**Hand-over after the visit to the film crew's supplier**

They need a 2.5-inch FPV cinewhoop: a small quadcopter with ducted propellers that a pilot flies through video goggles to film close to people, indoors and out. Volume is 3,000 a year.

**Carries**
- The pilot's 4S 850 mAh pack: 94 g, XT30 plug, held by a 12 mm strap.
- An action camera of up to 35 g, on the usual two-finger foot with an M5 cross bolt. It gets knocked: allow 10 N sideways at the bolt.

**Size and mass**
- At most 180 mm wide, and 200 mm long with its antenna. At most 50 mm high without pack, battery leads and antenna.
- Under 250 g with the pack, which is the weight class they fly in. They would like the action camera inside that figure too.

**Flying**
- Bursts of thrust of at least three times the full weight, camera included, for a few seconds.
- Four minutes of filming on one pack.
- Air up to 40 °C.
- It will brush walls and people at walking pace, so no blade may be open to touch from the side.

**Pilot's equipment**
- Analogue 5.8 GHz video, up to 600 mW, and a 2.4 GHz radio link.
- A 14 mm class pilot camera, set by hand anywhere from level to at least 40° up.
- Set-up from a laptop by USB-C, without a battery. Plug bodies measure up to 12.35 x 6.5 mm. The port must be kept clean in the field.
- A broken propeller is changed on location with one hex key.

**Maker**
A general small-products shop: sheet metal, machining, several kinds of printing, plastic and rubber moulding, wood and laminate work, and circuit-board assembly. Outside firms supply castings, forgings, extrusions, heat treatment, plating and catalogue parts.

The designer's answer:

**What the weight asks of each rotor**

I allow 144 g for the craft. With the 94 g pack it flies at 238 g, and with the action camera at 273 g, or 2.68 N. Each rotor then hovers on 0.67 N. Three times the weight is 8 N, or 2 N a rotor. I size the structure for 3 N a motor, and for the 10 N knock on the camera bolt.

**Propellers under the plate**

The first choice is which side of the frame the propellers turn on. Above it, the 63 mm propellers and their rings would fill the deck. The motors stand 79.2 mm apart and each ring wall has a radius of 35.3 mm, so left and right walls leave 2 x (39.6 - 35.3) = 8.6 mm between them. The pack would have to stand above the discs or hang below the craft on legs.

Below the frame, the rings double as feet, and the deck stays free for pack and camera. The price is ground clearance: the propeller screws' heads end 0.7 mm above the duct's lower edge, so the craft must take off from something flat.

**One duct for four rotors**

Four separate rings would each need their own supports and alignment. I join them with ribbed bridges into one polycarbonate moulding, which 3,000 a year justifies. The bore is 66.6 mm at the bottom, so the tips have 1.8 mm. The rings' walls are 2 mm, the bores have 1° of draft, and the inlets flare. The lips stand 1.9 mm apart between neighbours and set the width: 2 x (40.45 + 39.5) = 159.9 mm.

**A plate that carries everything**

Motors, boards, pack and camera all hang on one routed plate, 2.5 mm thick. Carbon laminate would be about six times as stiff and five times as strong as phenolic, but it conducts and would screen the receiver stuck beneath it. I choose phenolic laminate and check the arms.

Each motor stands on two branches. Suppose the inner branch took all 3 N. It is 7.5 mm wide at its root, 31 mm from the motor: 3 x 31 / (7.5 x 2.5² / 6) = 12 MPa, which is low for this laminate. At its mean width of 6 mm and 7 GPa, the slope at the motor is 3 x 31² / (2 x 7000 x 7.8) = 0.026 rad. The blades lie 20 mm lower and shift 0.5 mm of their 1.8 mm gap. A hard crash is another matter, and there phenolic is the weak choice. Drop tests before release have to show whether the plate must change to glass-epoxy, which doesn't conduct either.

**Fitting the boards into the motors' height**

A single board would be flatter, but it puts 30 A next to the processor and makes one fault cost both. Two boards on a 20 mm screw square, the flight controller above the speed controller, can be replaced separately. Their screws end 16 mm below the deck.

The motor is only 13 mm from mounting face to propeller face. Bolted straight to a plate 3.5 mm lower, it would leave those screws running into the bottom plate. Longer standoffs alone would lift the blades partly out of the duct. So 3.5 mm spacers go between motor and plate, with 15 mm standoffs. The spacers are solid ASA prints, since they stay clamped beside a hot motor. Silicone grommets carry both boards.

**Motors built for upward thrust**

The propeller pushes the bell towards the motor's base. A collar on the shaft therefore bears on the lower bearing, and the retaining clip carries no thrust.

A bought six-blade propeller needs an estimated 4.5 mN m to hover the 238 g craft, and 5.2 mN m at 273 g. At 40,000 rpm it takes about 21 mN m and gives 2.9 N. The motor makes 2.65 mN m an ampere: 16 mN m at its rated 6 A and 26 mN m at 10 A. At 3,600 rpm a volt, 40,000 rpm uses 11.1 V of the pack's 14.8 V. No gearing is needed. Two M2 screws at 2.5 mm radius drive the propeller with 26 / (2 x 2.5) = 5.2 N each.

Base and bell cap are turned and milled from aluminium 7075. The flux ring is turned steel, and the shaft is hardened and ground stainless 420. Cores, magnets and bearings are bought.

**Nose: two cameras and a port**

One printed PETG mount holds the action camera's fork and the USB-C port. A soft print would damp vibration, but at about 50 MPa one 3 mm finger would bend 1.7 mm under the 10 N knock. In PETG it bends 0.04 mm. The model gives PETG, but a note beside it still names TPU 95A filament, and must be corrected before the mount is printed. The cost is that motor vibration reaches the action camera. That stays open until trial footage is seen; if it shakes, the mount needs a damping layer under its flange, and longer flange screws.

The pilot camera sits between two moulded elastomer cheeks, which stretch over the 3.5 mm nose standoffs. The mount stops it at level and the cheeks stop it at 50°. A printed wedge behind the port board passes a plug's push to the plate, and a silicone cap closes the port.

**Tail, power and leads**

A printed holder clasps the plate's tail and grips the video antenna, leaning 37° back so that it stands upright when the craft pitches forward at speed. The battery leads rise beside it through silicone bushes, which keep the routed edge off their insulation.

Each motor's three leads run under its arm to the speed board. Camera, receiver, port and transmitter have plugs of 3, 4, 5 and 6 ways, so none fits the wrong socket. USB also feeds processor and receiver.

There is no fuse. The firmware is to hold the pack to 30 A, and to 15 A after 10 s, which are the XT30's ratings.

**Building and opening it**

Motors go onto the plate first, then nose mount, tail holder and boards. The craft lies on its back while motor and battery leads are soldered to the speed board's open underside. Standoffs, pilot camera and antenna follow, then the bottom plate with the transmitter, the duct with seven screws, and the propellers. The rubber battery pad and the port cap come last.

For service the duct slides off over the propellers, and the bottom plate comes away with its transmitter once that is unplugged. Every screw has a nylon patch, because liquid thread lock cracks polycarbonate.

**Check against the brief**

- Width 159.9 mm, length about 173 mm with antenna, height 43.5 mm: met.
- Under 250 g with pack: not yet shown. 144 + 94 = 238 g leaves 12 g, but the 144 g is my allowance, so a complete craft has to be weighed before release. With the action camera as well: missed, 273 g. More than 23 g would have to come off a 144 g craft, and I see no cheap way to that, so I ask the buyer: would a camera under 12 g do for flights in that class, or may the craft leave it with the 35 g one?
- Three times the weight: to be tested. Four rotors at full thrust would draw up to 4 x 8.5 = 34 A. Held to 30 A, they should give at least 11.6 x 30/34 = 10.2 N, or 3.8 times. After 10 s this may fall to 1.9 times.
- Four minutes: to be tested. The pack's 12.6 Wh at a mean of 120 W, with a fifth kept back, gives 5 minutes. The action camera's weight cuts that to about 4, so the margin is thin.
- Knock of 10 N: met. One finger alone would see about 5.4 MPa, and printed PETG bears some 25 MPa even across its layers.
- Blades covered from the side: met, they turn within the duct's 8.5 mm height. They are open from above and below.
- Brushing walls at walking pace: to be tested.
- Pilot camera: met, 0 to 50°.
- Pack, strap and camera foot: met, with 13 mm strap slots, an XT30 plug and a three-finger fork.
- Video and radio link: met by the bought 600 mW transmitter and 2.4 GHz receiver.
- USB-C without battery, and a closed port: met. The receptacle's mouth is flush with the hood, so plug bodies of 12.35 x 6.5 mm stay outside and go home.
- Propeller change with one key: met, two screws of one size.
- Air at 40 °C: to be tested. The speed board relies on the rotors' draught. In still air at 40 °C, a steady 15 A would bring it to an estimated 115 °C, so long bench runs need a fan.

I have taken no weight out of the model below: it is still the 144 g craft. Its release needn't wait for the buyer's answer, since the camera inside 250 g is a wish.

design.py (build123d, millimetres) builds the pieces and their assembly, and ends with product, the parts list, where each made piece names the folder of its shop programs. Its other words: bodies: what moves as one, the first standing still; joins: how the copies of a body hold; joints: a tree, each at 0 in the pose drawn; holds_by: the pair that keeps a setting, or hand, or load; loose: taken away before the rest moves; stops: copies that meet at the end of a range; cables: drawn only; order: each copy with the way it comes from, and how far; show: about six seconds of the product at work; in_place: wound, tied or threaded where it sits; yearly: how many are made in a year; spec: the ratings, loads, sizes and flows of such a product; drives: what moves each axis; tools: tool points with their payload; balances: it walks, flies, swims or balances; tolerances: datums, sizes and fits that matter, by piece. Part 1 of 2:

FILE: design.py
"""2.5-inch ducted pusher quadcopter: nose toward -y, its left toward +x, standing on the duct's lower edge."""

import math

from build123d import *


# Layout
MOTOR_XY = 39.6
DUCT_H = 8.5
STANDOFF_L, STANDOFF_D = 15, 3.5
PLATE_T = 2.5
PLATE_Z = DUCT_H + STANDOFF_L
DECK_Z = PLATE_Z + PLATE_T
NOSE_POST_X, NOSE_POST_Y = 9.4, -67.6
CORE_POST_R = 27.7
TAIL_POST_Y = 59.7
NOSE_POSTS = [(NOSE_POST_X, NOSE_POST_Y), (-NOSE_POST_X, NOSE_POST_Y)]
CORE_POSTS = [(CORE_POST_R, 0), (0, CORE_POST_R), (-CORE_POST_R, 0), (0, -CORE_POST_R)]
POSTS = [*NOSE_POSTS, *CORE_POSTS, (0, TAIL_POST_Y)]
CORNERS = [(1, -1), (1, 1), (-1, 1), (-1, -1)]
ROTORS = ["front left", "rear left", "rear right", "front right"]
ROTOR_ANGLES = [21, 45, 9, 44]

# M2 fasteners
M2, M2_PITCH, M2_CLEAR, M2_PRINTED = 2, 0.4, 2.2, 2.4
BUTTON_D, BUTTON_H, BUTTON_KEY = 3.5, 1.3, 1.3
NUT_AF, NUT_H = 4, 1.6
PRINT_PLAY = 0.4

# Top plate
MOTOR_BOLT_R = 4.5  # motor face: 4 x M2 on a 9 mm circle
MOTOR_LOBE_R, MOTOR_RELIEF_D = 3, 4
STACK_PITCH = 20  # stack face: M2 on a 20 mm square
STACK_HOLES = [(sx * STACK_PITCH / 2, sy * STACK_PITCH / 2) for sx, sy in CORNERS]
SPARE_HOLE_R = 18  # whoop board face: 25.5 mm square, set diagonally
SPINE_HALF, SPINE_WIDE_HALF = 12.4, 14.4
POST_EAR_R = 2.6
NOTCH_HALF, NOTCH_Y = 7.4, -49.5
TAIL_EDGE_Y, TAIL_NOTCH_R, COAX_Y = 72.5, 2.2, 68.3
STRAP_SLOT_L, STRAP_SLOT_W, STRAP_SLOT_X, STRAP_SLOT_Y, SIDE_SLOT_X = 13, 2.5, 8.4, 20, 14.8
CENTRE_HOLE_D = 5.2
VENT_CENTRE_Y, VENT_W, VENT_RADII, VENT_ANGLE = 58.5, 1.7, (6.5, 11), 54
TIE_X, TIE_Y, TIE_D = 7, 38, 3
LEAD_X, LEAD_Y, LEAD_HOLE_D = 6.3, 66, 3
FLANGE_SCREWS = [(x, y) for x in (10, -10) for y in (-38, -46)]

# Bottom plate
BELLY_T = 1.5
BELLY_Z = DUCT_H - BELLY_T
BELLY_SPARE_R = STACK_PITCH / math.sqrt(2)
VTX_HOLES = [(7.5, -14.3), (0, BELLY_SPARE_R), (-7.5, -14.3)]

# Duct
BORE_R, DUCT_WALL, DUCT_DRAFT = 33.3, 2, 1  # wall thick enough to fill
LIP_XY, LIP_R = 40.45, 39.5  # the lips reach furthest on the outer sides
BRIDGE_WALL, BRIDGE_WEB, BRIDGE_Z = 1.4, 1.4, 3
BOSS_D = 4.6
NOSE_BRIDGE_Y, NOSE_WEB_Y = -71.2, -64.8
SIDE_BRIDGE_X, SIDE_WEB_X = 61, 57.5
CORE_WALL_R = 32.7
TAIL_BRIDGE_Y = TAIL_POST_Y + 2.4

# Motor, 1504 outrunner with 9 teeth and 12 magnets
SPACER_T, SPACER_BORE = 3.5, 4.8
MOTOR_Z = PLATE_Z - SPACER_T
BASE_T, BASE_LOBE_R, BASE_NECK_D, BASE_TUBE_D, BASE_BORE = 2.2, 2, 6.8, 6.2, 4.2
BASE_SHOULDER, BASE_L, LEAD_IN = 6.1, 10.4, 0.15
BEARING_ID, BEARING_OD, BEARING_W, BEARING_RACE_D = 2, 5, 2.5, 2.8  # MR52ZZ
BEARING_SEAT_D = BEARING_OD + 0.02  # room for retaining compound
STATOR_D, TEETH, TOOTH_W, SHOE_R, YOKE_R, SLOT_GAP = 15, 9, 1.5, 6.8, 4.1, 1.2
LAMINATION_T, LAMINATIONS, CORE_COAT, CORE_BORE = 0.2, 20, 0.12, 6.25  # thin sheets for 4 kHz, and epoxy over the finished stack
STACK_H = LAMINATION_T * LAMINATIONS + 2 * CORE_COAT
STATOR_Z = MOTOR_Z - BASE_SHOULDER - STACK_H
COIL_R, COIL_TURN, COIL_BUILDS = 4.35, 0.5, (0.65, 0.85, 1.05, 1.15)
BELL_D, BELL_H, BELL_Z = 18.4, 7.6, 7
RING_WALL = 0.8  # carries the magnets' flux below the steel's knee
RING_BORE = BELL_D - 2 * RING_WALL
CAP_RIM_T, CAP_FLOOR_T, CAP_SPIGOT_H, CAP_SPIGOT_D = 0.7, 1.1, 2.2, RING_BORE - 0.04
CAP_BOSS_D, CAP_RECESS_D, CAP_WINDOWS, CAP_WINDOW_R, CAP_WINDOW_W, CAP_WINDOW_ANGLE = 8, 15.2, 6, 6.2, 2.4, 22
CAP_H = MOTOR_Z - BASE_L - BELL_Z
MAGNETS, MAGNET_T, MAGNET_H, MAGNET_ANGLE = 12, 0.7, 5, 23
COMB_H, COMB_BORE, POCKET_ANGLE = 1, STATOR_D + 0.6, MAGNET_ANGLE + 0.5  # the cap's teeth, which space the magnets and clear the stator
SHAFT_D, PILOT_D, PILOT_L = 2, 1.5, 4  # propeller face: 1.5 mm pilot, 2 x M2 at 5 mm
SHAFT_SEAT_D, SEAT_LEAD_IN = SHAFT_D + 0.016, 0.1  # the middle of s5, pressed into the cap's reamed H6 up to the shaft's collar
JOURNAL_D = BEARING_ID - 0.008  # h6 from the bearings' smallest bore, so that the bell slides in with no load on the balls
PROP_BOLT_R = 2.5
SHIM_D, SHIM_T = 3, 0.2  # picked from 0.1 to 0.3 to take up the end play
CLIP_GROOVE_D, CLIP_D, CLIP_T, CLIP_GROOVE_W = 1.5, 4, 0.4, 0.45  # DIN 6799 size 1.5
CLIP_Z = MOTOR_Z + SHIM_T
SHAFT_TOP = CLIP_Z + 1.3 - BELL_Z

# Propeller of 40 mm pitch; a row is radius, leading edge, trailing edge, drop from one to the other, height at mid-chord and greatest thickness.
# The heights stack the sections on the line of the blade's own pull, so that it hardly bends the root.
PROP_D, BLADES, HUB_D, HUB_H = 63, 6, 10, 5
BLADE_ROWS = [(4.2, 1.9, -1.3, 2.8, 2.5, 1.5), (8.5, 3.6, -2.3, 3.6, 2.6, 1.3), (13, 4.6, -3.2, 3.7, 2.5, 1.1),
              (19, 4.8, -3.9, 2.9, 2.4, 0.9), (25, 4.0, -4.4, 2.1, 2.3, 0.8), (32, 2.2, -5.1, 1.45, 2.3, 0.7)]
BLADE_CAMBER, BLADE_TAIL_T, BLADE_TIP_R, BLADE_ROOT_R = 0.05, 0.2, 1.2, 0.6
AEROFOIL = [(0.03, 0.47), (0.12, 0.83), (0.3, 1), (0.55, 0.82), (0.8, 0.42), (1, 0)]  # share of the chord, and of the thickness over the trailing edge's
HUB_Z = BELL_Z - HUB_H

# Nose mount
FORK_Y, FORK_Z, FORK_R, FORK_HOLE, FINGER_T, FINGER_GAP = -40, 36, 7.5, 5.2, 3, 3.2  # action camera face: three fingers, M5
FORK_HALF = 1.5 * FINGER_T + FINGER_GAP
FLANGE_T, FLANGE_HALF, HOOD_BLEND = 1.6, 12.4, 0.6
HOOD_HALF, HOOD_ARCH_R, HOOD_ARCH_Z = 9.3, 5.6, 25.4
PORT_Y, PORT_Z, PORT_LEAN = -55.7, 35.5, 38  # the receptacle's mouth, flush with the hood, so that a USB-C plug's 12.35 x 6.5 body goes home
PORT = Pos(0, PORT_Y, PORT_Z) * Rot(PORT_LEAN, 0, 0)
USB_W, USB_H, USB_L, USB_SHELL = 8.94, 3.16, 6.5, 0.3  # USB-C receptacle, 8.34 x 2.56 inside
USB_PLAY, USB_STAKE_D, USB_STAKE_HOLE = 0.2, 0.6, 0.8
USB_STAKES = [(sx * 3.9, sy * 1.0) for sx, sy in CORNERS]  # the shell's legs, soldered through the board
PORT_BOARD, PORT_BOARD_CORNER, PORT_LEDGE_W, SOLDER_ROOM = (12.4, 6.2, 1.0), 0.5, 6.4, 1
WEDGE_RIB_W, WEDGE_RIB_H, WEDGE_HEEL_Y = 2.4, 2.5, -45.2
PORT_CAP = (10.6, 4.6, 1.4)
NAIL_GROOVE_L, NAIL_GROOVE_W, NAIL_GROOVE_DEPTH = 11, 1.4, 1
CAP_SQUEEZE = 0.15

# Pilot camera, 14 mm class, between two cheeks on the nose standoffs
SLEEVE_D, SLEEVE_L, SLEEVE_BORE = 6, 8.6, STANDOFF_D - 0.3  # the sleeve stretches over its standoff
CAMERA_Y, CAMERA_Z, CAMERA_TILT, CAMERA_MOST = -60.5, PLATE_Z - SLEEVE_L / 2, 10, 50
CAMERA_W, CAMERA_FRONT, CAMERA_BACK, LENS_D, LENS_REACH = 14, 1.5, 6.5, 8.4, 9.5
LOCK_RING_R, LOCK_RING_TEETH = 4.5, 30
CHEEK_T, CAMERA_THREAD_L = NOSE_POST_X - CAMERA_W / 2, 3.2
CAMERA = Pos(0, CAMERA_Y, CAMERA_Z) * Rot(-CAMERA_TILT, 0, 0)

# Tail holder, antenna and battery plug
TONGUE_T, LOWER_TONGUE_T, TONGUE_R, TAIL_SCREW_SEAT = 2.6, 3.8, 4.3, 1.6
TONGUE_SLOT_Y, TONGUE_SLOT_W = 63.3, 4
TAIL_HALF, TAIL_BLOCK_Y, TAIL_LUG_Y, TAIL_LUG_W, TAIL_Z, TAIL_H = 10, 77, 81.3, 5, 19.4, 7.2
MAST_Y, MAST_Z, MAST_LEAN, MAST_D = 77.9, 37, 37, 7.6
MAST = Pos(0, MAST_Y, MAST_Z) * Rot(-MAST_LEAN, 0, 0)
ANTENNA_D, ANTENNA_GRIP, ANTENNA_TIP_D = 5, 8, 3.4
ANTENNA_SQUEEZE, MAST_LEAD_IN = 0.2, 0.5  # its rubber sheath gives
SIDE_TUBE_X, SIDE_TUBE_Y, SIDE_TUBE_D = 4.7, 2, 4
PLUG_W, PLUG_T, PLUG_L, PLUG_PITCH, PLUG_CUP = 10.2, 5.2, 11, 5, 2.5  # XT30 male
PLUG_SLEEVE, LEAD_D = 10, 2.3
BUSH_D, BUSH_BORE, BUSH_FLANGE_D, BUSH_FLANGE_T = LEAD_HOLE_D + 0.2, LEAD_D - 0.2, 4.4, 1.2
PLUG = Location(Plane((1.1, 66, 51), x_dir=(0.78, -0.61, -0.08), z_dir=(-0.07, -0.22, 0.97)))

# Battery pad
PAD_T, PAD_HALF, PAD_WAIST_HALF, PAD_FRONT_Y, PAD_REAR_Y = 2, 12.8, 7.2, -13.3, 42.5
PAD_GRID, PAD_PIT, PAD_PIT_DEPTH = 2.1, 0.85, 0.8

# Electronics
BOARD_T, GROMMET_D, BOARD_HOLE_D = 1.2, 4.6, 3
GROMMET_ABOVE, GROMMET_BELOW, GROMMET_SQUEEZE = 2.4, 1.2, 0.2  # the flanges as fitted, and how much longer each is when free
GROMMET_H = GROMMET_ABOVE + BOARD_T + GROMMET_BELOW
STACK_W, FC_DEPTH, FC_CORNER, ESC_CORNER = 35.4, 30, 3, 2
ESC_FRONT_TAB, ESC_REAR_TAB = (8, -21.6), (12.4, 24.4)  # half width and edge: for the harness, and for leads, shunts and capacitor
FC_Z = PLATE_Z - NUT_H - GROMMET_ABOVE - BOARD_T
ESC_Z = FC_Z - GROMMET_H
FC_TOP, ESC_TOP = FC_Z + BOARD_T, ESC_Z + BOARD_T
PHASE_X, PHASE_YS, PHASE_LEAD_D = 16.3, (2, 5.95, 14.5), 1.1
BATTERY_PAD_X, BATTERY_PAD_Y = 10, 21.2
BATTERY_HOLE, PHASE_HOLE, CAPACITOR_HOLE, SIGNAL_HOLE = 2.2, 0.9, 0.8, 0.6
PORT_PADS = [(x, y) for x in (5.1, -5.1) for y in (2, -2)]
SOCKET_D, SOCKET_H, SOCKET_PITCH, PLUG_HEAD, PLUG_GRIP = 4.25, 2.9, 1, 1.4, 0.04  # JST SH
HARNESS_WAYS, VTX_WAYS, USB_WAYS, RECEIVER_WAYS, CAMERA_WAYS = 8, 6, 5, 4, 3  # no two alike, so that each lead fits its own socket only
SOCKET_INSET, SIDE_SOCKET_Y = 3, 4.5
# Each socket's middle on its board, and its turn; unturned, its mouth faces the nose.
FC_SOCKET, ESC_SOCKET = (0, SOCKET_INSET - FC_DEPTH / 2, 0), (0, ESC_FRONT_TAB[1] + SOCKET_INSET, 0)
CAMERA_SOCKET, VTX_SOCKET, RECEIVER_SOCKET, USB_SOCKET = [(sx * (STACK_W / 2 - SOCKET_INSET), sy * SIDE_SOCKET_Y, sx * 90) for sx, sy in CORNERS]
CAPACITOR_D, CAPACITOR_L, CAPACITOR_LEG_D, CAPACITOR_PITCH, CAPACITOR_BEND = 6.3, 12, 0.6, 2.5, 1.4
CAPACITOR_X, CAPACITOR_Y, BED_T = -5, 20, 0.3  # its leg end; it lies on the speed board in a bed of glue, under the strap's way
CAPACITOR_Z = ESC_TOP + BED_T + CAPACITOR_D / 2
CAPACITOR_PADS = [(CAPACITOR_X - CAPACITOR_BEND, CAPACITOR_Y + side * CAPACITOR_PITCH / 2) for side in (-1, 1)]
VTX_PAD_T, VTX_T = 0.5, 0.8
VTX_Z = DUCT_H + VTX_PAD_T
VTX_PLUG_X, VTX_PLUG_Y, VTX_COAX = 5.4, 4.4, (-3, 6.5)
RECEIVER_Y, RECEIVER_SIZE = 37, 10.5


def belt(circles):
    """The face inside a belt that runs anticlockwise round circles (x, y, r): r < 0 is a hollow, r = 0 a sharp corner."""
    runs = []
    for (x0, y0, r0), (x1, y1, r1) in zip(circles, circles[1:] + circles[:1]):
        heading = math.atan2(y1 - y0, x1 - x0) - math.asin((r1 - r0) / math.hypot(x1 - x0, y1 - y0))
        way, right = Vector(math.cos(heading), math.sin(heading)), Vector(math.sin(heading), -math.cos(heading))
        runs.append((Vector(x0, y0) + right * r0, Vector(x1, y1) + right * r1, way))
    edges = []
    for (start, end, way), (following, _, _) in zip(runs, runs[1:] + runs[:1]):
        edges.append(Edge.make_line(start, end))
        if (following - end).length > 1e-6:
            edges.append(Edge.make_tangent_arc(end, way, following))
    return Face(Wire(edges))


def mirrored(half):
    """The circles of a left half, front to rear, followed by their mirror images."""
    return half + [(-x, y, r) for x, y, r in reversed(half) if x]


def fourfold(quarter):
    """The circles of one quarter, turned four times about z."""
    return [(x * c - y * s, x * s + y * c, r) for c, s in ((1, 0), (0, 1), (-1, 0), (0, -1)) for x, y, r in quarter]


def flipped(circles):
    """The same circles at the other end of the craft."""
    return [(x, -y, r) for x, y, r in reversed(circles)]


def cross_outline(lobe_r, hollow_xy, hollow_r):
    """Four lobes round the motor bolts."""
    return belt(fourfold([(MOTOR_BOLT_R, 0, lobe_r), (hollow_xy, hollow_xy, -hollow_r)]))


def vent_outline(inner, outer, half):
    """A rounded triangle on +y that points at the centre."""
    return belt([(0, inner + 2.6, 2.6), (half - 1, outer - 1, 1), (1 - half, outer - 1, 1)])


def make_top_plate():
    m, b, r = MOTOR_XY, MOTOR_BOLT_R, MOTOR_LOBE_R
    arm = [(24.3, 11.7, -4), (37.1, 26.2, -6), (m, m - b, r), (m + 6.4, m - 6.4, -3.5), (m + b, m, r),
           (m + 6.4, m + 6.4, -3.5), (m, m + b, r), (38.2, 53.2, -6)]
    nose = [(NOTCH_HALF - 2, NOTCH_Y - 2, -2), (NOTCH_HALF - 1, -63.6, -1), (NOSE_POST_X, NOSE_POST_Y, POST_EAR_R)]
    tail = [(9.8, TAIL_EDGE_Y - 1, 1), (TAIL_NOTCH_R + 1, TAIL_EDGE_Y - 1, 1), (0, COAX_Y, -TAIL_NOTCH_R)]
    window = [(SPINE_HALF + 2.2, 21.7, 2.2), (26.2, 37.9, 5.5), (26.2, 40.3, 5.5), (SPINE_WIDE_HALF + 3.2, 52.3, 3.2),
              (SPINE_WIDE_HALF - 1, 42.4, -1), (SPINE_HALF + 1, 39.6, 1)]
    with BuildPart() as plate:
        with BuildSketch():
            add(belt(mirrored(nose + flipped(arm) + [(CORE_POST_R, 0, POST_EAR_R)] + arm + tail)))
            for turn in (0, 180):
                add([belt(window), belt(flipped(window))], rotation=turn, mode=Mode.SUBTRACT)
            with PolarLocations(0, 4):
                add(vent_outline(6.8, 11.8, 4.2), mode=Mode.SUBTRACT)
            with GridLocations(2 * STRAP_SLOT_X, 2 * STRAP_SLOT_Y, 2, 2), Locations(Rot(0, 0, 90)):
                SlotOverall(STRAP_SLOT_L, STRAP_SLOT_W, mode=Mode.SUBTRACT)
            with GridLocations(2 * SIDE_SLOT_X, 0, 2, 1):
                SlotOverall(STRAP_SLOT_L, STRAP_SLOT_W, rotation=90, mode=Mode.SUBTRACT)
            for radius in VENT_RADII:
                with BuildLine(mode=Mode.PRIVATE) as vent:
                    CenterArc((0, VENT_CENTRE_Y), radius, -90 - VENT_ANGLE / 2, VENT_ANGLE)
                SlotArc(vent.edge(), VENT_W, mode=Mode.SUBTRACT)
        extrude(amount=PLATE_T)
        with Locations(*POSTS, *STACK_HOLES, *FLANGE_SCREWS):
            Hole(M2_CLEAR / 2)
        with PolarLocations(SPARE_HOLE_R, 4):
            Hole(M2_CLEAR / 2)
        with GridLocations(2 * m, 2 * m, 2, 2):
            Hole(MOTOR_RELIEF_D / 2)
            with PolarLocations(b, 4):
                Hole(M2_CLEAR / 2)
        with Locations((TIE_X, TIE_Y), (0, TIE_Y), (-TIE_X, TIE_Y)):
            Hole(TIE_D / 2)
        with Locations((LEAD_X, LEAD_Y), (-LEAD_X, LEAD_Y)):
            Hole(LEAD_HOLE_D / 2)
        Hole(CENTRE_HOLE_D / 2)
    return plate.part


def make_bottom_plate():
    with BuildPart() as plate:
        with BuildSketch():
            add(belt(fourfold([(CORE_POST_R, 0, POST_EAR_R), (LIP_XY, LIP_XY, -LIP_R - 0.25)])))
            with PolarLocations(0, 4):
                add(vent_outline(4.7, 8.8, 3.5), mode=Mode.SUBTRACT)
        extrude(amount=BELLY_T)
        with Locations(*CORE_POSTS, VTX_HOLES[0], VTX_HOLES[2], (0, SPARE_HOLE_R), (SPARE_HOLE_R, 0), (-SPARE_HOLE_R, 0)):
            Hole(M2_CLEAR / 2)
        with PolarLocations(BELLY_SPARE_R, 4):
            Hole(M2_CLEAR / 2)
        Hole(CENTRE_HOLE_D / 2)
    return plate.part


def duct_throat():
    """The air's way through one ring, as a solid about z: a drafted bore that flares at the top."""
    flare_z, flare_r = 3, 38.2
    neck = BORE_R + flare_z * math.tan(math.radians(DUCT_DRAFT))
    with BuildPart() as throat:
        with BuildSketch(Plane.XZ):
            with BuildLine():
                Polyline((flare_r, DUCT_H), (0, DUCT_H), (0, 0), (BORE_R, 0), (neck, flare_z))
                RadiusArc((neck, flare_z), (flare_r, DUCT_H), 6.8)
            make_face()
        revolve(axis=Axis.Z)
    return throat.part


def rib_outline(middle, sag, half, thickness):
    """A rib that crosses x = 0 with its outer face at y = middle, and bows out by sag at x = half."""
    with BuildSketch() as rib:
        with BuildLine():
            outer = ThreePointArc((-half, middle + sag), (0, middle), (half, middle + sag))
            inner = ThreePointArc((-half, middle + sag - thickness), (0, middle - thickness), (half, middle + sag - thickness))
            Line(outer @ 0, inner @ 0)
            Line(outer @ 1, inner @ 1)
        make_face()
    return rib.face()


def make_duct():
    outer_r = BORE_R + DUCT_WALL
    with BuildPart() as ring:
        with BuildSketch(Plane.XZ):
            with BuildLine():
                Polyline((38.4, 6.8), (42, 7.9), (42, DUCT_H), (0, DUCT_H), (0, 0), (outer_r, 0), (outer_r + 0.1, 3.4))
                RadiusArc((outer_r + 0.1, 3.4), (38.4, 6.8), 4)
            make_face()
        revolve(axis=Axis.Z)
        with Locations((LIP_XY - MOTOR_XY, LIP_XY - MOTOR_XY)):
            Cylinder(LIP_R, 3 * DUCT_H, mode=Mode.INTERSECT)
    # Each bridge is drawn on +y: its turn about z, its top, its web's outline, its ribs and their lower edge.
    nose = rib_outline(-NOSE_BRIDGE_Y, 2.9, 30, BRIDGE_WALL)
    side = rib_outline(SIDE_BRIDGE_X, 3.2, 15.5, BRIDGE_WALL)
    tail = rib_outline(TAIL_BRIDGE_Y, 3.2, 17, BRIDGE_WALL)
    straight = lambda y, half: Pos(0, y) * Face.make_rect(2 * half, BRIDGE_WALL)
    core_ribs = [straight(CORE_WALL_R - BRIDGE_WALL / 2, 7), straight(CORE_POST_R, 8)]
    ties = [Pos(x, -NOSE_BRIDGE_Y - 1.5) * Face.make_rect(BRIDGE_WALL, 2) for x, _ in NOSE_POSTS]  # from the nose bosses to the front wall
    bridges = [(180, DUCT_H, rib_outline(-NOSE_BRIDGE_Y, 2.9, 30, NOSE_WEB_Y - NOSE_BRIDGE_Y), [nose, straight(-NOSE_POST_Y - 0.4, 21), *ties], BRIDGE_Z),
               (0, DUCT_H, rib_outline(TAIL_BRIDGE_Y, 3.2, 17, 5.2), [tail, rib_outline(TAIL_BRIDGE_Y - 3.6, -1, 12, BRIDGE_WALL)], BRIDGE_Z),
               *[(turn, DUCT_H, rib_outline(SIDE_BRIDGE_X, 3.2, 15.5, SIDE_BRIDGE_X - SIDE_WEB_X), [side], 0.5) for turn in (90, 270)],
               *[(turn, BELLY_Z, Pos(0, CORE_WALL_R - 3.8) * Face.make_rect(16, 7.6), core_ribs, BRIDGE_Z) for turn in (0, 90, 180, 270)]]
    with BuildPart() as duct:
        for turn, top, web, ribs, low in bridges:
            extrude(Rot(0, 0, turn) * Pos(0, 0, top) * web, BRIDGE_WEB, dir=(0, 0, -1))
            for rib in ribs:
                extrude(Rot(0, 0, turn) * Pos(0, 0, top - BRIDGE_WEB) * rib, top - BRIDGE_WEB - low, dir=(0, 0, -1), taper=DUCT_DRAFT)
        for x, y in POSTS:
            top = BELLY_Z if (x, y) in CORE_POSTS else DUCT_H
            with Locations((x, y, BRIDGE_Z)):
                Cone(BOSS_D / 2 - 0.1, BOSS_D / 2, top - BRIDGE_Z, align=(Align.CENTER, Align.CENTER, Align.MIN))
        with PolarLocations(0, 4), Locations((MOTOR_XY, MOTOR_XY)):
            add(ring.part)
            add(duct_throat(), mode=Mode.SUBTRACT)
        with Locations(*POSTS):
            Hole(M2_CLEAR / 2)
    return duct.part


def blade_section(row, hand):
    """A cambered aerofoil with a round nose, which runs out to a narrow upright land at the tail; hand 1 turns anticlockwise, seen from above."""
    radius, lead, trail, drop, z, thickness = row
    nose, tail = Vector(radius, hand * lead, z + drop / 2), Vector(radius, hand * trail, z - drop / 2)
    mean = Edge.make_spline([nose, (nose + tail) / 2 + Vector(0, 0, BLADE_CAMBER * (lead - trail)), tail])
    up = lambda t: Vector(0, -(mean % t).Z, (mean % t).Y) * -hand if t < 1 else Vector(0, 0, 1)
    upper, lower = ([mean @ t + up(t) * side * (BLADE_TAIL_T * min(1, share + t) + share * (thickness - BLADE_TAIL_T)) / 2 for t, share in AEROFOIL] for side in (1, -1))
    spacing = [math.sqrt(t) for t, _ in AEROFOIL]
    skin = Edge.make_spline([*upper[::-1], mean @ 0, *lower], parameters=[*(-s for s in spacing[::-1]), 0, *spacing])
    return Face(Wire([skin, Edge.make_line(lower[-1], upper[-1])]))


def make_propeller(hand):
    tip, (r0, lead0, trail0, *_), (r1, lead1, trail1, *_) = PROP_D / 2, *BLADE_ROWS[-2:]
    with BuildSketch() as plan:
        Polygon((0, hand * (lead0 + 8)), (r1, hand * (lead1 + 0.15)), (r1, hand * (trail1 - 0.2)), (0, hand * (trail0 - 1)), align=None)
        Circle(tip, mode=Mode.INTERSECT)
        fillet(plan.vertices().filter_by_position(Axis.X, r0, r1), BLADE_TIP_R)
    with BuildPart() as blade:
        loft([blade_section(row, hand) for row in BLADE_ROWS])
        extrude(plan.sketch, HUB_H, dir=(0, 0, 1), mode=Mode.INTERSECT)
    with BuildPart() as propeller:
        Cone(HUB_D / 2, HUB_D / 2 - 0.06, HUB_H, rotation=(0, 0, 30), align=(Align.CENTER, Align.CENTER, Align.MIN))
        with PolarLocations(0, BLADES):
            add(blade.part)
        fillet(propeller.faces().filter_by(GeomType.CONE)[0].inner_wires().edges(), BLADE_ROOT_R)
        Hole(PILOT_D / 2)
        with PolarLocations(PROP_BOLT_R, 4):
            Cone((M2 + 0.1) / 2, M2_CLEAR / 2, HUB_H, align=(Align.CENTER, Align.CENTER, Align.MIN), mode=Mode.SUBTRACT)
    return propeller.part


def make_propeller_cw():
    return make_propeller(-1)


def make_propeller_ccw():
    return make_propeller(1)


def across_x(circles, half, x=0.0):
    """A side profile in y and z, as a solid that reaches half to each side of x."""
    return Solid.extrude(Plane.YZ.offset(x - half) * belt(circles), (2 * half, 0, 0))


def make_nose_mount():
    def blended(half):
        """The side profile of fork and hood, with its upper edges rounded."""
        body = across_x([(-33.3, DECK_Z, 0), (-31.3, 30, -2), (FORK_Y, FORK_Z, FORK_R), (-48.2, 30, 8.7), (-58, 24.6, 7.4), (-65.8, DECK_Z, 0)], half)
        return body.fillet(HOOD_BLEND, body.edges().filter_by(Plane.YZ).filter_by_position(Axis.Z, DECK_Z + 0.1, 50))

    flange_top, ceiling = DECK_Z + FLANGE_T, CAMERA_Z + CAMERA_W / 2
    with BuildPart() as mount:
        # Fork and hood
        add(blended(HOOD_HALF))
        add(across_x([(-49, flange_top, 0), (-30, flange_top, 0), (-30, 46, 0), (-66, 46, 0)], HOOD_HALF + 1), mode=Mode.SUBTRACT)
        add(blended(FORK_HALF))
        with BuildSketch(Plane.XY.offset(DECK_Z)):
            for side in (1, -1):
                Polygon((side * 6.8, -66), (side * 10, -66), (side * 10, -62.5), align=None)
        extrude(amount=10, dir=(0, 0, 1), mode=Mode.SUBTRACT)
        extrude(Pos(0, 0, DECK_Z) * belt(mirrored([(HOOD_HALF, -55.6, 0), (FLANGE_HALF, -50.6, 0), (FLANGE_HALF - 3, -35.2, 3)])), FLANGE_T, dir=(0, 0, 1))
        # Room for the camera, whose back meets the ceiling when it is level
        add(across_x([(-62.5, PLATE_Z, 0), (-52, PLATE_Z, 0), (-52, ceiling, 0), (-57, ceiling, 0), (-57, ceiling + 0.8, 0), (-62.5, ceiling + 0.8, 0)], CAMERA_W / 2 + PRINT_PLAY), mode=Mode.SUBTRACT)
        with BuildSketch(Plane.XZ.offset(57)):
            with Locations((0, HOOD_ARCH_Z - 10)):
                SlotCenterToCenter(20, 2 * HOOD_ARCH_R, rotation=90)
        extrude(amount=15, mode=Mode.SUBTRACT)
        # Finger gaps, bolt hole and flange holes
        for side in (1, -1):
            add(across_x([(-43.7, flange_top, 0), (-30, flange_top, 0), (-30, 46, 0), (-58, 46, 0)], FINGER_GAP / 2, side * (FINGER_T + FINGER_GAP) / 2), mode=Mode.SUBTRACT)
        with Locations((0, FORK_Y, FORK_Z)):
            Cylinder(FORK_HOLE / 2, 3 * FORK_HALF, rotation=(0, 90, 0), mode=Mode.SUBTRACT)
        with Locations(*FLANGE_SCREWS):
            Hole(M2_PRINTED / 2)
        # Port: a seat round the cap, and a groove in front of it that lets a nail under its brim
        with BuildSketch(Plane(PORT).offset(-NAIL_GROOVE_DEPTH)):
            SlotOverall(PORT_CAP[0] + PRINT_PLAY, PORT_CAP[1] + PRINT_PLAY)
            with Locations((0, -(PORT_CAP[1] + NAIL_GROOVE_W) / 2)):
                SlotOverall(NAIL_GROOVE_L, NAIL_GROOVE_W)
        extrude(amount=3, mode=Mode.SUBTRACT)
        # A close way for the receptacle; a pocket for its board, which seats on two ledges, with room for the solder at its ends
        with BuildSketch(Plane(PORT)):
            SlotOverall(USB_W + USB_PLAY, USB_H + USB_PLAY)
        extrude(amount=-USB_L, mode=Mode.SUBTRACT)
        with BuildSketch(Plane(PORT).offset(-USB_L)):
            Rectangle(PORT_BOARD[0] + PRINT_PLAY, PORT_BOARD[1] + PRINT_PLAY)
        extrude(amount=-10, mode=Mode.SUBTRACT)
        with BuildSketch(Plane(PORT).offset(-USB_L)):
            Rectangle(PORT_BOARD[0] + PRINT_PLAY, PORT_BOARD[1] + PRINT_PLAY)
            Rectangle(PORT_LEDGE_W, 2 * PORT_BOARD[1], mode=Mode.SUBTRACT)
        extrude(amount=SOLDER_ROOM, mode=Mode.SUBTRACT)
    return mount.part


def make_port_wedge():
    """Fills the pocket behind the port board and stands on the top plate: its rib takes the plug's push, and the lead passes on both sides of it."""
    width, depth, thickness = PORT_BOARD
    back = Plane(PORT * Pos(0, PRINT_PLAY / 4, -USB_L - thickness))
    with BuildPart() as wedge:
        with BuildSketch(back):
            Rectangle(WEDGE_RIB_W, depth + PRINT_PLAY / 2)
        extrude(amount=-WEDGE_RIB_H)
        with BuildSketch(back.offset(-WEDGE_RIB_H)):
            Rectangle(width, depth + PRINT_PLAY / 2)
        extrude(amount=-10)
        split(bisect_by=Plane.XY.offset(DECK_Z))
        split(bisect_by=Plane.XZ.offset(-WEDGE_HEEL_Y))
    return wedge.part


def make_camera_cheek():
    """The left one, about the camera's centre; turned over, it is the right one."""
    post, half, inner = NOSE_POST_Y - CAMERA_Y, SLEEVE_L / 2, CAMERA_W / 2
    apex = -CAMERA_FRONT / math.cos(math.radians(CAMERA_MOST))
    foot = apex - half * math.tan(math.radians(CAMERA_MOST))
    with BuildPart() as cheek:
        add(across_x([(post, -half, 0), (0.8, 2.6 - half, 2.6), (0.8, half - 2.6, 2.6), (post, half, 0)], CHEEK_T / 2, inner + CHEEK_T / 2))
        add(across_x([(foot, -half, 0), (apex, 0, 0), (foot, half, 0)], 0.8, inner - 0.6))  # stops the camera at its steepest
        with Locations((NOSE_POST_X, post)):
            Cylinder(SLEEVE_D / 2, SLEEVE_L)
            Hole(SLEEVE_BORE / 2)
        Cylinder(M2_CLEAR / 2, 2 * CAMERA_W, rotation=(0, 90, 0), mode=Mode.SUBTRACT)
    return cheek.part


def make_port_cap():
    length, width, height = PORT_CAP
    with BuildPart() as cap:
        with BuildSketch():
            SlotOverall(length, width)
        extrude(amount=height)
        fillet(cap.edges().group_by(Axis.Z)[-1], 0.6)
        with BuildSketch():  # the plug that enters the receptacle
            SlotOverall(USB_W - 2 * USB_SHELL + CAP_SQUEEZE, USB_H - 2 * USB_SHELL + CAP_SQUEEZE)
            SlotOverall(7, 1.1, mode=Mode.SUBTRACT)
        extrude(amount=-2.5)
    return cap.part


def make_tail_holder():
    front = TAIL_EDGE_Y + PRINT_PLAY
    with BuildPart() as holder:
        # Tubes for the video antenna and for two receiver antennas
        with BuildSketch(Plane(MAST)):
            Circle(MAST_D / 2)
        extrude(amount=-18)
        with BuildSketch(Plane(MAST).offset(-1.2)):
            with Locations((SIDE_TUBE_X, SIDE_TUBE_Y), (-SIDE_TUBE_X, SIDE_TUBE_Y)):
                RectangleRounded(SIDE_TUBE_D, SIDE_TUBE_D, 1.4)
            with Locations((0, SIDE_TUBE_Y - 0.4)):
                Rectangle(2 * SIDE_TUBE_X, SIDE_TUBE_D - 1.6)
        extrude(amount=-15)
        split(bisect_by=Plane.XY.offset(DECK_Z))
        # Tongues above and below the plate, each with an opening for the antenna's lead, and the block behind them
        with BuildSketch(Plane.XY.offset(DECK_Z)):
            add(belt(mirrored([(0, TAIL_POST_Y, TONGUE_R), (8.3, LEAD_Y, -4), (7, 74, 0)])))
            add(belt([(0, TONGUE_SLOT_Y + 0.6, 0.6), (0, COAX_Y, TAIL_NOTCH_R)]), mode=Mode.SUBTRACT)
        extrude(amount=TONGUE_T)
        with BuildSketch(Plane.XY.offset(TAIL_Z)):
            add(belt(mirrored([(0, TAIL_POST_Y, 3.7), (LEAD_X, LEAD_Y + 0.6, -2.7), (TAIL_HALF, 74, 0)])))
            add(belt([(0, y, TONGUE_SLOT_W / 2) for y in (TONGUE_SLOT_Y + TONGUE_SLOT_W / 2, COAX_Y)]), mode=Mode.SUBTRACT)
        extrude(amount=LOWER_TONGUE_T)
        with Locations((0, front, TAIL_Z)):
            Box(2 * TAIL_HALF, TAIL_BLOCK_Y - front, TAIL_H, align=(Align.CENTER, Align.MIN, Align.MIN))
        for side in (1, -1):
            lug = [(TAIL_BLOCK_Y, TAIL_Z, 0), (TAIL_LUG_Y - 1.2, TAIL_Z + 1.2, 1.2), (TAIL_LUG_Y - 1.2, TAIL_Z + TAIL_H - 1.2, 1.2), (TAIL_BLOCK_Y, TAIL_Z + TAIL_H, 0)]
            add(across_x(lug, TAIL_LUG_W / 2, side * (TAIL_HALF - TAIL_LUG_W / 2)))
        with Locations((0, TAIL_LUG_Y - 2.7, TAIL_Z + TAIL_H / 2)):
            Cylinder(1.1, 3 * TAIL_HALF, rotation=(0, 90, 0), mode=Mode.SUBTRACT)
        # Bores
        with BuildSketch(Plane(MAST)):
            Circle((ANTENNA_D - ANTENNA_SQUEEZE) / 2)
        extrude(amount=-ANTENNA_GRIP, mode=Mode.SUBTRACT)
        with BuildSketch(Plane(MAST)):
            Circle((ANTENNA_D - ANTENNA_SQUEEZE) / 2 + MAST_LEAD_IN)
        extrude(amount=-3 * MAST_LEAD_IN, taper=30, mode=Mode.SUBTRACT)
        with BuildSketch(Plane(MAST)):
            Circle(1.6)
        extrude(amount=-15.5, mode=Mode.SUBTRACT)
        with BuildSketch(Plane(MAST)):
            with Locations((SIDE_TUBE_X, SIDE_TUBE_Y), (-SIDE_TUBE_X, SIDE_TUBE_Y)):
                Circle(1)
        extrude(amount=-10, mode=Mode.SUBTRACT)
        with Locations((0, TAIL_POST_Y, PLATE_Z)):
            Cylinder((STANDOFF_D + PRINT_PLAY) / 2, 10, align=(Align.CENTER, Align.CENTER, Align.MAX), mode=Mode.SUBTRACT)
        with Locations((0, TAIL_POST_Y, DECK_Z + TONGUE_T)):
            CounterBoreHole(M2_PRINTED / 2, BUTTON_D / 2 + 0.3, TONGUE_T - TAIL_SCREW_SEAT, TONGUE_T)
    return holder.part


def make_battery_pad():
    corner = STACK_PITCH / 2
    half = [(0, -9.4, -2.6), (5.6, PAD_FRONT_Y + 1, 1), (PAD_HALF - 3, PAD_FRONT_Y + 3, 3), (PAD_HALF - 1, 6.6, 1),
            (PAD_WAIST_HALF + 2.4, corner + 0.2, -2.4), (PAD_WAIST_HALF + 2, 27, -2), (PAD_HALF - 1, 32, 1), (PAD_HALF - 2, PAD_REAR_Y - 2, 2)]
    with BuildSketch() as outline:
        add(belt(mirrored(half)))
        Circle(CENTRE_HOLE_D / 2 + 0.2, mode=Mode.SUBTRACT)
        with PolarLocations(0, 3, -90, 270):
            add(vent_outline(6.8, 11.6, 4.2), mode=Mode.SUBTRACT)
        with Locations((corner, -corner), (-corner, -corner)):
            Circle(1.95, mode=Mode.SUBTRACT)
        with Locations((0, SPARE_HOLE_R), (0, TIE_Y)):
            Circle(TIE_D / 2 + 0.1, mode=Mode.SUBTRACT)
        with Locations((0, CORE_POST_R + 1.7)):
            SlotCenterToCenter(3.4, BUTTON_D + 0.3, rotation=90, mode=Mode.SUBTRACT)
        with Locations((TIE_X, TIE_Y), (-TIE_X, TIE_Y)):
            SlotCenterToCenter(2, TIE_D + 0.2, rotation=90, mode=Mode.SUBTRACT)
    face = outline.face()
    rim = Compound(face.edges())
    grid = [(i * PAD_GRID / 2, j * PAD_GRID / 2) for i in range(-12, 13) for j in range(-12, 41) if (i + j) % 2 == 0]
    pits = [p for p in grid if face.is_inside(p) and rim.distance_to(p) > PAD_PIT]
    with BuildPart() as pad:
        extrude(face, PAD_T, dir=(0, 0, 1))
        with Locations(*[(x, y, PAD_T) for x, y in pits]):
            Box(PAD_PIT, PAD_PIT, 2 * PAD_PIT_DEPTH, rotation=(0, 0, 45), mode=Mode.SUBTRACT)
    return pad.part


def make_motor_spacer():
    with BuildPart() as spacer:
        extrude(cross_outline(MOTOR_LOBE_R - 0.1, 6.4, 3.6), SPACER_T, dir=(0, 0, 1))
        Hole(SPACER_BORE / 2)
        with PolarLocations(MOTOR_BOLT_R, 4):
            Hole(M2_PRINTED / 2)
    return spacer.part


def turned(profile):
    """A solid of revolution about z from its corners (radius, z)."""
    return Solid.revolve(Face(Wire.make_polygon([(r, 0, z) for r, z in profile])), 360, Axis.Z)


def base_outline():
    return cross_outline(BASE_LOBE_R, 4.9, 2.8)


def make_motor_base():
    seat, bore, lead = BEARING_SEAT_D / 2, BASE_BORE / 2, LEAD_IN
    with BuildPart() as base:
        extrude(base_outline(), BASE_T, dir=(0, 0, -1))
        add(turned([(0, 0), (BASE_NECK_D / 2, 0), (BASE_NECK_D / 2, -BASE_SHOULDER), (BASE_TUBE_D / 2, -BASE_SHOULDER),
                    (BASE_TUBE_D / 2, lead - BASE_L), (BASE_TUBE_D / 2 - lead, -BASE_L), (0, -BASE_L)]))
        add(turned([(0, 0), (seat + lead, 0), (seat, -lead), (seat, -BEARING_W), (bore, -BEARING_W), (bore, BEARING_W - BASE_L),
                    (seat, BEARING_W - BASE_L), (seat, lead - BASE_L), (seat + lead, -BASE_L), (0, -BASE_L)]), mode=Mode.SUBTRACT)
        with PolarLocations(MOTOR_BOLT_R, 4):
            Hole(M2 / 2)
    return base.part


def make_stator_core():
    """Drawn over its coat, which rounds the teeth's corners; bore and rim are bare."""
    with BuildPart() as tooth:
        with BuildSketch(Plane.YZ.offset(YOKE_R - 0.5)):
            with Locations((0, STACK_H / 2)):
                RectangleRounded(TOOTH_W + 2 * CORE_COAT, STACK_H, CORE_COAT)
        extrude(amount=SHOE_R - YOKE_R + 0.6)
    with BuildPart() as core:
        with BuildSketch():
            Circle(STATOR_D / 2)
            Circle(SHOE_R - CORE_COAT, mode=Mode.SUBTRACT)
            with PolarLocations(STATOR_D / 2, TEETH, 180 / TEETH):
                Rectangle(3, SLOT_GAP, mode=Mode.SUBTRACT)
            Circle(YOKE_R + CORE_COAT)
        extrude(amount=STACK_H)
        with PolarLocations(0, TEETH):
            add(tooth.part)
        Hole(CORE_BORE / 2)
    return core.part


def make_winding():
    tooth_w = TOOTH_W + 2 * CORE_COAT
    with BuildPart() as coil:
        for k, build in enumerate(COIL_BUILDS):
            with BuildSketch(Plane.YZ.offset(COIL_R + k * COIL_TURN)):
                with Locations((0, STACK_H / 2)):
                    RectangleRounded(tooth_w + 2 * build, STACK_H + 2 * build, build + 0.4)
                    RectangleRounded(tooth_w, STACK_H, CORE_COAT, mode=Mode.SUBTRACT)
            extrude(amount=COIL_TURN)
    with BuildPart() as winding:
        with PolarLocations(0, TEETH):
            add(coil.part)
        add(turned([(3.7, STACK_H + 0.1), (COIL_R + 0.3, STACK_H + 0.1), (COIL_R + 0.3, STACK_H + 0.5), (3.7, STACK_H + 0.5)]))  # links between the coils
    return winding.part


def magnet_pocket():
    """The gap between two of the cap's teeth, on +x, running out on both sides of the wall."""
    slope, near, far = math.tan(math.radians(POCKET_ANGLE / 2)), CAP_RECESS_D / 2 - 1.6, CAP_SPIGOT_D / 2 + 1.2
    return Face(Wire.make_polygon([(near, -near * slope), (far, -far * slope), (far, far * slope), (near, near * slope)]))


def make_bell_cap():
    rim, spigot, comb, lead, top = BELL_D / 2, CAP_SPIGOT_D / 2, COMB_BORE / 2, LEAD_IN, CAP_SPIGOT_H + COMB_H
    with BuildPart() as cap:
        add(turned([(0, 0), (rim - lead, 0), (rim, lead), (rim, CAP_RIM_T), (spigot, CAP_RIM_T), (spigot, top - lead),
                    (spigot - lead, top), (comb, top), (comb, CAP_SPIGOT_H), (0, CAP_SPIGOT_H)]))
        with BuildSketch(Plane.XY.offset(CAP_SPIGOT_H)):
            with PolarLocations(0, MAGNETS):
                add(magnet_pocket())
        extrude(amount=COMB_H, mode=Mode.SUBTRACT)
        with BuildSketch(Plane.XY.offset(CAP_FLOOR_T)):
            Circle(CAP_RECESS_D / 2)
            Circle(CAP_BOSS_D / 2, mode=Mode.SUBTRACT)
        extrude(amount=CAP_H, mode=Mode.SUBTRACT)
        with BuildSketch():
            with BuildLine(mode=Mode.PRIVATE) as window:
                CenterArc((0, 0), CAP_WINDOW_R, -CAP_WINDOW_ANGLE / 2, CAP_WINDOW_ANGLE)
            with PolarLocations(0, CAP_WINDOWS, 180 / CAP_WINDOWS):
                SlotArc(window.edge(), CAP_WINDOW_W)
        extrude(amount=CAP_H, dir=(0, 0, 1), mode=Mode.SUBTRACT)
        with Locations((0, 0, CAP_SPIGOT_H)):
            CounterSinkHole(SHAFT_D / 2, SHAFT_D / 2 + SEAT_LEAD_IN, counter_sink_angle=90)
        with PolarLocations(PROP_BOLT_R, 2):
            Hole(M2 / 2)
    return cap.part


def tube(outer_d, inner_d, height):
    with BuildPart() as ring:
        with BuildSketch():
            Circle(outer_d / 2)
            Circle(inner_d / 2, mode=Mode.SUBTRACT)
        extrude(amount=height)
    return ring.part


def make_flux_ring():
    return tube(BELL_D, RING_BORE, BELL_H - CAP_RIM_T)


def ring_sector(outer_r, thickness, height, angle):
    """A piece of a ring about z, with its middle on +x."""
    with BuildPart() as sector:
        with BuildSketch(Plane.XZ.rotated((0, 0, -angle / 2))):
            with Locations((outer_r, 0)):
                Rectangle(thickness, height, align=(Align.MAX, Align.MIN))
        revolve(axis=Axis.Z, revolution_arc=angle)
    return sector.part


def make_magnet():
    return ring_sector(RING_BORE / 2 - 0.02, MAGNET_T, MAGNET_H, MAGNET_ANGLE)


def make_balance_putty():
    return ring_sector(CAP_RECESS_D / 2, 0.6, 1, 40)  # the balancer gives each bell's dab its own size and place

def make_motor_shaft():
    """The collar stops on the cap's boss, and carries the thrust to the lower bearing's inner ring."""
    r, seat, pilot, groove, clip, collar = JOURNAL_D / 2, SHAFT_SEAT_D / 2, PILOT_D / 2, CLIP_GROOVE_D / 2, CLIP_Z - BELL_Z, BEARING_RACE_D / 2
    with BuildPart() as shaft:
        add(turned([(0, -PILOT_L), (pilot - 0.2, -PILOT_L), (pilot, 0.2 - PILOT_L), (pilot, 0), (seat - SEAT_LEAD_IN, 0), (seat, SEAT_LEAD_IN),
                    (seat, CAP_SPIGOT_H), (collar, CAP_SPIGOT_H), (collar, CAP_H), (r, CAP_H),
                    (r, clip), (groove, clip), (groove, clip + CLIP_GROOVE_W), (r, clip + CLIP_GROOVE_W), (r, SHAFT_TOP - 0.2), (r - 0.2, SHAFT_TOP), (0, SHAFT_TOP)]))
    return shaft.part


def make_bearing_outer():
    race, shield, r = BEARING_RACE_D / 2 + 0.05, BASE_BORE / 2, BEARING_OD / 2
    with BuildPart() as ring:
        add(turned([(race, 0.15), (shield, 0.15), (shield, 0), (r - 0.1, 0), (r, 0.1), (r, BEARING_W - 0.1), (r - 0.1, BEARING_W),
                    (shield, BEARING_W), (shield, BEARING_W - 0.15), (race, BEARING_W - 0.15)]))
    return ring.part


def make_bearing_inner():
    return tube(BEARING_RACE_D, BEARING_ID, BEARING_W)


def make_shim():
    return tube(SHIM_D, SHAFT_D + 0.05, SHIM_T)


def make_clip():
    with BuildPart() as clip:
        with BuildSketch():
            Circle(CLIP_D / 2)
            Circle(CLIP_GROOVE_D / 2, mode=Mode.SUBTRACT)
            Polygon((0, -0.64), (0.6, -0.64), (CLIP_D / 2, -0.75), (CLIP_D / 2, 0.75), (0.6, 0.64), (0, 0.64), align=None, mode=Mode.SUBTRACT)
        extrude(amount=CLIP_T)
    return clip.part


def make_button_screw(length):
    with BuildPart() as screw:
        with BuildSketch(Plane.XZ):
            with BuildLine():
                Polyline((1, BUTTON_H), (0, BUTTON_H), (0, -length), (0.8, -length), (M2 / 2, 0.2 - length), (M2 / 2, 0), (BUTTON_D / 2, 0), (BUTTON_D / 2, 0.25))
                RadiusArc((1, BUTTON_H), (BUTTON_D / 2, 0.25), 1.5)
            make_face()
        revolve(axis=Axis.Z)
        with BuildSketch(Plane.XY.offset(BUTTON_H)):
            RegularPolygon(BUTTON_KEY / 2, 6, major_radius=False)
        extrude(amount=-0.8, mode=Mode.SUBTRACT)
    return screw.part


def make_nut():
    with BuildPart() as nut:
        with BuildSketch():
            RegularPolygon(NUT_AF / 2, 6, major_radius=False)
            Circle(M2 / 2, mode=Mode.SUBTRACT)
        extrude(amount=NUT_H)
        add(turned([(0, 0), (2, 0), (2.4, 0.3), (2.4, NUT_H - 0.3), (2, NUT_H), (0, NUT_H)]), mode=Mode.INTERSECT)
    return nut.part


def make_standoff():
    return tube(STANDOFF_D, M2, STANDOFF_L)


def make_grommet():
    """At its free length, about the board's underside."""
    r, waist, low, high = GROMMET_D / 2, BOARD_HOLE_D / 2, -GROMMET_BELOW - GROMMET_SQUEEZE, BOARD_T + GROMMET_ABOVE + GROMMET_SQUEEZE
    with BuildPart() as grommet:
        add(turned([(M2 / 2, low), (r - 0.4, low), (r, low + 0.4), (r, 0), (waist, 0), (waist, BOARD_T), (r, BOARD_T), (r, high - 0.4), (r - 0.4, high), (M2 / 2, high)]))
    return grommet.part


def stack_board(outline, wire_holes=()):
    with BuildPart() as board:
        extrude(outline, BOARD_T, dir=(0, 0, 1))
        with Locations(*STACK_HOLES):
            Hole(BOARD_HOLE_D / 2)
        for x, y, d in wire_holes:
            with Locations((x, y)):
                Hole(d / 2)
    return board.part


def flight_outline():
    return belt([(sx * (STACK_W / 2 - FC_CORNER), sy * (FC_DEPTH / 2 - FC_CORNER), FC_CORNER) for sx, sy in CORNERS])


def speed_outline():
    (front_x, front_y), (rear_x, rear_y), half, r = ESC_FRONT_TAB, ESC_REAR_TAB, STACK_W / 2, ESC_CORNER
    return belt(mirrored([(front_x - 1, front_y + 1, 1), (front_x + 1, -half - 1, -1), (half - r, r - half, r),
                          (half - r, half - r, r), (rear_x + 1, half + 1, -1), (rear_x - 1, rear_y - 1, 1)]))


def port_outline():
    return belt([(sx * (PORT_BOARD[0] / 2 - PORT_BOARD_CORNER), sy * (PORT_BOARD[1] / 2 - PORT_BOARD_CORNER), PORT_BOARD_CORNER) for sx, sy in CORNERS])


def make_flight_board():
    return stack_board(flight_outline())


def make_speed_board():
    supply = [(side * BATTERY_PAD_X, BATTERY_PAD_Y, BATTERY_HOLE) for side in (1, -1)] + [(x, y, CAPACITOR_HOLE) for x, y in CAPACITOR_PADS]
    return stack_board(speed_outline(), supply + [(sx * PHASE_X, sy * y, PHASE_HOLE) for sx, sy in CORNERS for y in PHASE_YS])


def make_port_board():
    with BuildPart() as board:
        extrude(port_outline(), PORT_BOARD[2], dir=(0, 0, 1))
        with Locations(*PORT_PADS):
            Hole(SIGNAL_HOLE / 2)
        with Locations(*USB_STAKES):
            Hole(USB_STAKE_HOLE / 2)
    return board.part


def make_usb_receptacle():
    with BuildPart() as receptacle:
        with BuildSketch():
            SlotOverall(USB_W, USB_H)
        extrude(amount=USB_L)
        with BuildSketch(Plane.XY.offset(USB_L)):
            SlotOverall(USB_W - 2 * USB_SHELL, USB_H - 2 * USB_SHELL)
        extrude(amount=-5, mode=Mode.SUBTRACT)
        with Locations((0, 0, USB_L - 5)):
            Box(6.6, 0.7, 4, align=(Align.CENTER, Align.CENTER, Align.MIN))
        with Locations(*USB_STAKES):
            Cylinder(USB_STAKE_D / 2, PORT_BOARD[2] + 0.4, align=(Align.CENTER, Align.CENTER, Align.MAX))
    return receptacle.part


def make_socket(ways):
    width = (ways + 2) * SOCKET_PITCH
    with BuildPart() as socket:
        Box(width, SOCKET_D, SOCKET_H, align=(Align.CENTER, Align.CENTER, Align.MIN))
        with Locations((0, -SOCKET_D / 2, 0.6)):
            Box(width - 1.4, 3, 1.8, align=(Align.CENTER, Align.MIN, Align.MIN), mode=Mode.SUBTRACT)
    return socket.part


def make_plug(ways):
    width = (ways + 2) * SOCKET_PITCH
    with BuildPart() as plug:
        with Locations((0, -SOCKET_D / 2, 0.6)):
            Box(width - 1.4 + PLUG_GRIP, 3, 1.8, align=(Align.CENTER, Align.MIN, Align.MIN))
        with Locations((0, -SOCKET_D / 2, 0.2)):
            Box(width, PLUG_HEAD, 2.5, align=(Align.CENTER, Align.MAX, Align.MIN))
    return plug.part


def make_capacitor():
    """Lying along x, with its legs bent down at the end that is the origin."""
    drop = ESC_Z - 0.4 - CAPACITOR_Z
    with BuildPart() as capacitor:
        Cylinder(CAPACITOR_D / 2, CAPACITOR_L, rotation=(0, 90, 0), align=(Align.CENTER, Align.CENTER, Align.MIN))
        fillet(capacitor.edges().filter_by(GeomType.CIRCLE), 0.5)
        for y in (CAPACITOR_PITCH / 2, -CAPACITOR_PITCH / 2):
            with BuildLine() as leg:
                FilletPolyline((1, y, 0), (-CAPACITOR_BEND, y, 0), (-CAPACITOR_BEND, y, drop), radius=0.7)
            with BuildSketch(Plane(leg.line @ 0, z_dir=leg.line % 0)):
                Circle(CAPACITOR_LEG_D / 2)
            sweep(path=leg.line)
    return capacitor.part


def make_capacitor_bed():
    with BuildPart() as bed:
        with Locations((CAPACITOR_L / 2, 0, ESC_TOP - CAPACITOR_Z)):
            Box(CAPACITOR_L - 2, CAPACITOR_D - 1, 1.8, align=(Align.CENTER, Align.CENTER, Align.MIN))
        Cylinder(CAPACITOR_D / 2, 2 * CAPACITOR_L, rotation=(0, 90, 0), mode=Mode.SUBTRACT)
    return bed.part


def vtx_outline():
    (x, y), (_, rear), _ = VTX_HOLES
    return belt(mirrored([(x, y, 2.3), (9.8, -9.8, -2.2), (5.6, 4, 2), (0, rear, 2.3)]))


def make_vtx_pad():
    (x, y), (_, rear), _ = VTX_HOLES
    with BuildPart() as pad:
        extrude(belt(mirrored([(x, y, 2.6), (9.8, -9.6, -2), (8, -4.5, 1.5), (7.5, 3.5, 2), (0, rear, 2.6)])), VTX_PAD_T, dir=(0, 0, 1))
        with Locations(*VTX_HOLES):
            Hole(M2_CLEAR / 2)
    return pad.part


def make_vtx():
    with BuildPart() as vtx:
        extrude(vtx_outline(), VTX_T, dir=(0, 0, 1))
        with Locations(*VTX_HOLES):
            Hole(M2_CLEAR / 2)
        with Locations((0, -5.3, VTX_T)):  # shield can
            Box(13, 13, 1.6, align=(Align.CENTER, Align.CENTER, Align.MIN))
        with Locations((VTX_PLUG_X, VTX_PLUG_Y, VTX_T)):  # four-way plug, facing left
            Box(4.4, 5, 1.8, align=(Align.MAX, Align.CENTER, Align.MIN))
        with Locations((*VTX_COAX, VTX_T)):  # U.FL antenna plug
            Cylinder(1.3, 1.8, align=(Align.CENTER, Align.CENTER, Align.MIN))
    return vtx.part


def make_receiver():
    with BuildPart() as receiver:
        Box(RECEIVER_SIZE, RECEIVER_SIZE, 2, align=(Align.CENTER, Align.CENTER, Align.MAX))
        with Locations((0, -0.5, -2)):  # radio chip
            Box(5, 5, 1, align=(Align.CENTER, Align.CENTER, Align.MAX))
        with Locations((0, 3.7, -2)):  # ceramic antenna
            Box(3.2, 2, 3.5, align=(Align.CENTER, Align.CENTER, Align.MAX))
    return receiver.part


def make_camera():
    lens = LENS_D / 2
    with BuildPart() as camera:
        with BuildSketch(Plane.XZ.offset(CAMERA_FRONT)):
            RectangleRounded(CAMERA_W, CAMERA_W, 1)
        extrude(amount=-CAMERA_FRONT - CAMERA_BACK)
        focus_thread = [(r, 4.4 + 0.4 * k + rise) for k in range(4) for r, rise in ((3.5, 0), (3.25, 0.2))]
        barrel = turned([(0, 0), (5, 0), (5, 3.4), (LOCK_RING_R, 3.4), (LOCK_RING_R, 4.4), *focus_thread, (3.5, 6), (lens, 6.5), (lens, LENS_REACH), (lens - 0.6, LENS_REACH),
                         (lens - 0.6, LENS_REACH - 0.4), (1.6, LENS_REACH - 0.1), (1.4, LENS_REACH - 0.3), (0, LENS_REACH - 0.1)])
        add(barrel, rotation=(90, 0, 0))
        with BuildSketch(Plane.XZ.offset(3.4)):  # the lock ring's knurl
            with PolarLocations(LOCK_RING_R, LOCK_RING_TEETH, 180 / LOCK_RING_TEETH):
                Rectangle(0.5, 0.5, rotation=45)
        extrude(amount=1, mode=Mode.SUBTRACT)
        with Locations((0, CAMERA_BACK, -1.5)):  # three-way plug
            Box(5.5, 2.5, 3, align=(Align.CENTER, Align.MIN, Align.CENTER))
        with Locations((CAMERA_W / 2, 0, 0), (-CAMERA_W / 2, 0, 0)):
            Cylinder(M2 / 2, 2 * CAMERA_THREAD_L, rotation=(0, 90, 0), mode=Mode.SUBTRACT)
    return camera.part


def make_antenna():
    r, tip = ANTENNA_D / 2, ANTENNA_TIP_D / 2
    with BuildPart() as antenna:
        add(turned([(0, -ANTENNA_GRIP), (r, -ANTENNA_GRIP), (r, 7.5), (tip, 9), (tip, 15.3), (0, 15.3)]))
        with Locations(Pos(0, 0, 15) * Rot(-20, 12, 0)):  # the bare quarter-wave tip
            Cylinder(0.2, 7.5, align=(Align.CENTER, Align.CENTER, Align.MIN))
    return antenna.part


def make_battery_plug():
    def section(inset):
        x, y = PLUG_W / 2 - inset, PLUG_T / 2 - inset
        return belt([(x - 0.5, 0.5 - y, 0.5), (x - 0.5, y - 0.5, 0.5), (-x + y - 0.3, 0.3, y - 0.3), (-x + y - 0.3, -0.3, y - 0.3)])

    with BuildPart() as plug:
        extrude(section(0), PLUG_L, dir=(0, 0, 1))
        extrude(Pos(0, 0, PLUG_L) * section(0.6), 6.5, dir=(0, 0, -1), mode=Mode.SUBTRACT)
        with Locations((0, PLUG_T / 2, 1.8), (0, -PLUG_T / 2, 1.8)):  # finger grips
            Box(6, 0.7, 1.6, mode=Mode.SUBTRACT)
        with Locations((PLUG_PITCH / 2, 0, PLUG_L - 6.5), (-PLUG_PITCH / 2, 0, PLUG_L - 6.5)):
            Cylinder(1, 5.5, align=(Align.CENTER, Align.CENTER, Align.MIN))
            with Locations((0, 0, 5.5)):  # each pin is slit crosswise
                Box(2.2, 0.3, 7, mode=Mode.SUBTRACT)
                Box(0.3, 2.2, 7, mode=Mode.SUBTRACT)
        with Locations((PLUG_PITCH / 2, 0, 0), (-PLUG_PITCH / 2, 0, 0)):  # solder cups
            Cylinder(LEAD_D / 2, PLUG_CUP, align=(Align.CENTER, Align.CENTER, Align.MAX))
    return plug.part


def make_lead_sleeve():
    with BuildPart() as sleeve:
        add(turned([(LEAD_D / 2, 0), (1.8, 0), (1.8, -3.5), (1.5, -4.5), (1.5, -PLUG_SLEEVE), (LEAD_D / 2, -PLUG_SLEEVE)]))
    return sleeve.part


def make_lead_bush():
    bore, shank, flange = BUSH_BORE / 2, BUSH_D / 2, BUSH_FLANGE_D / 2
    with BuildPart() as bush:
        add(turned([(bore, -BUSH_FLANGE_T), (flange, -BUSH_FLANGE_T), (flange, 0), (shank, 0), (shank, PLATE_T - 0.3), (shank - 0.3, PLATE_T), (bore, PLATE_T)]))
    return bush.part


MOTORS = [Pos(sx * MOTOR_XY, sy * MOTOR_XY) for sx, sy in CORNERS]
BELLS = [motor * Rot(0, 0, angle) for motor, angle in zip(MOTORS, ROTOR_ANGLES)]
UPSIDE_DOWN = Rot(180, 0, 0)
CAPACITOR = Pos(CAPACITOR_X, CAPACITOR_Y, CAPACITOR_Z)


def seated(socket, z=FC_TOP):
    x, y, turn = socket
    return Pos(x, y, z) * Rot(0, 0, turn)
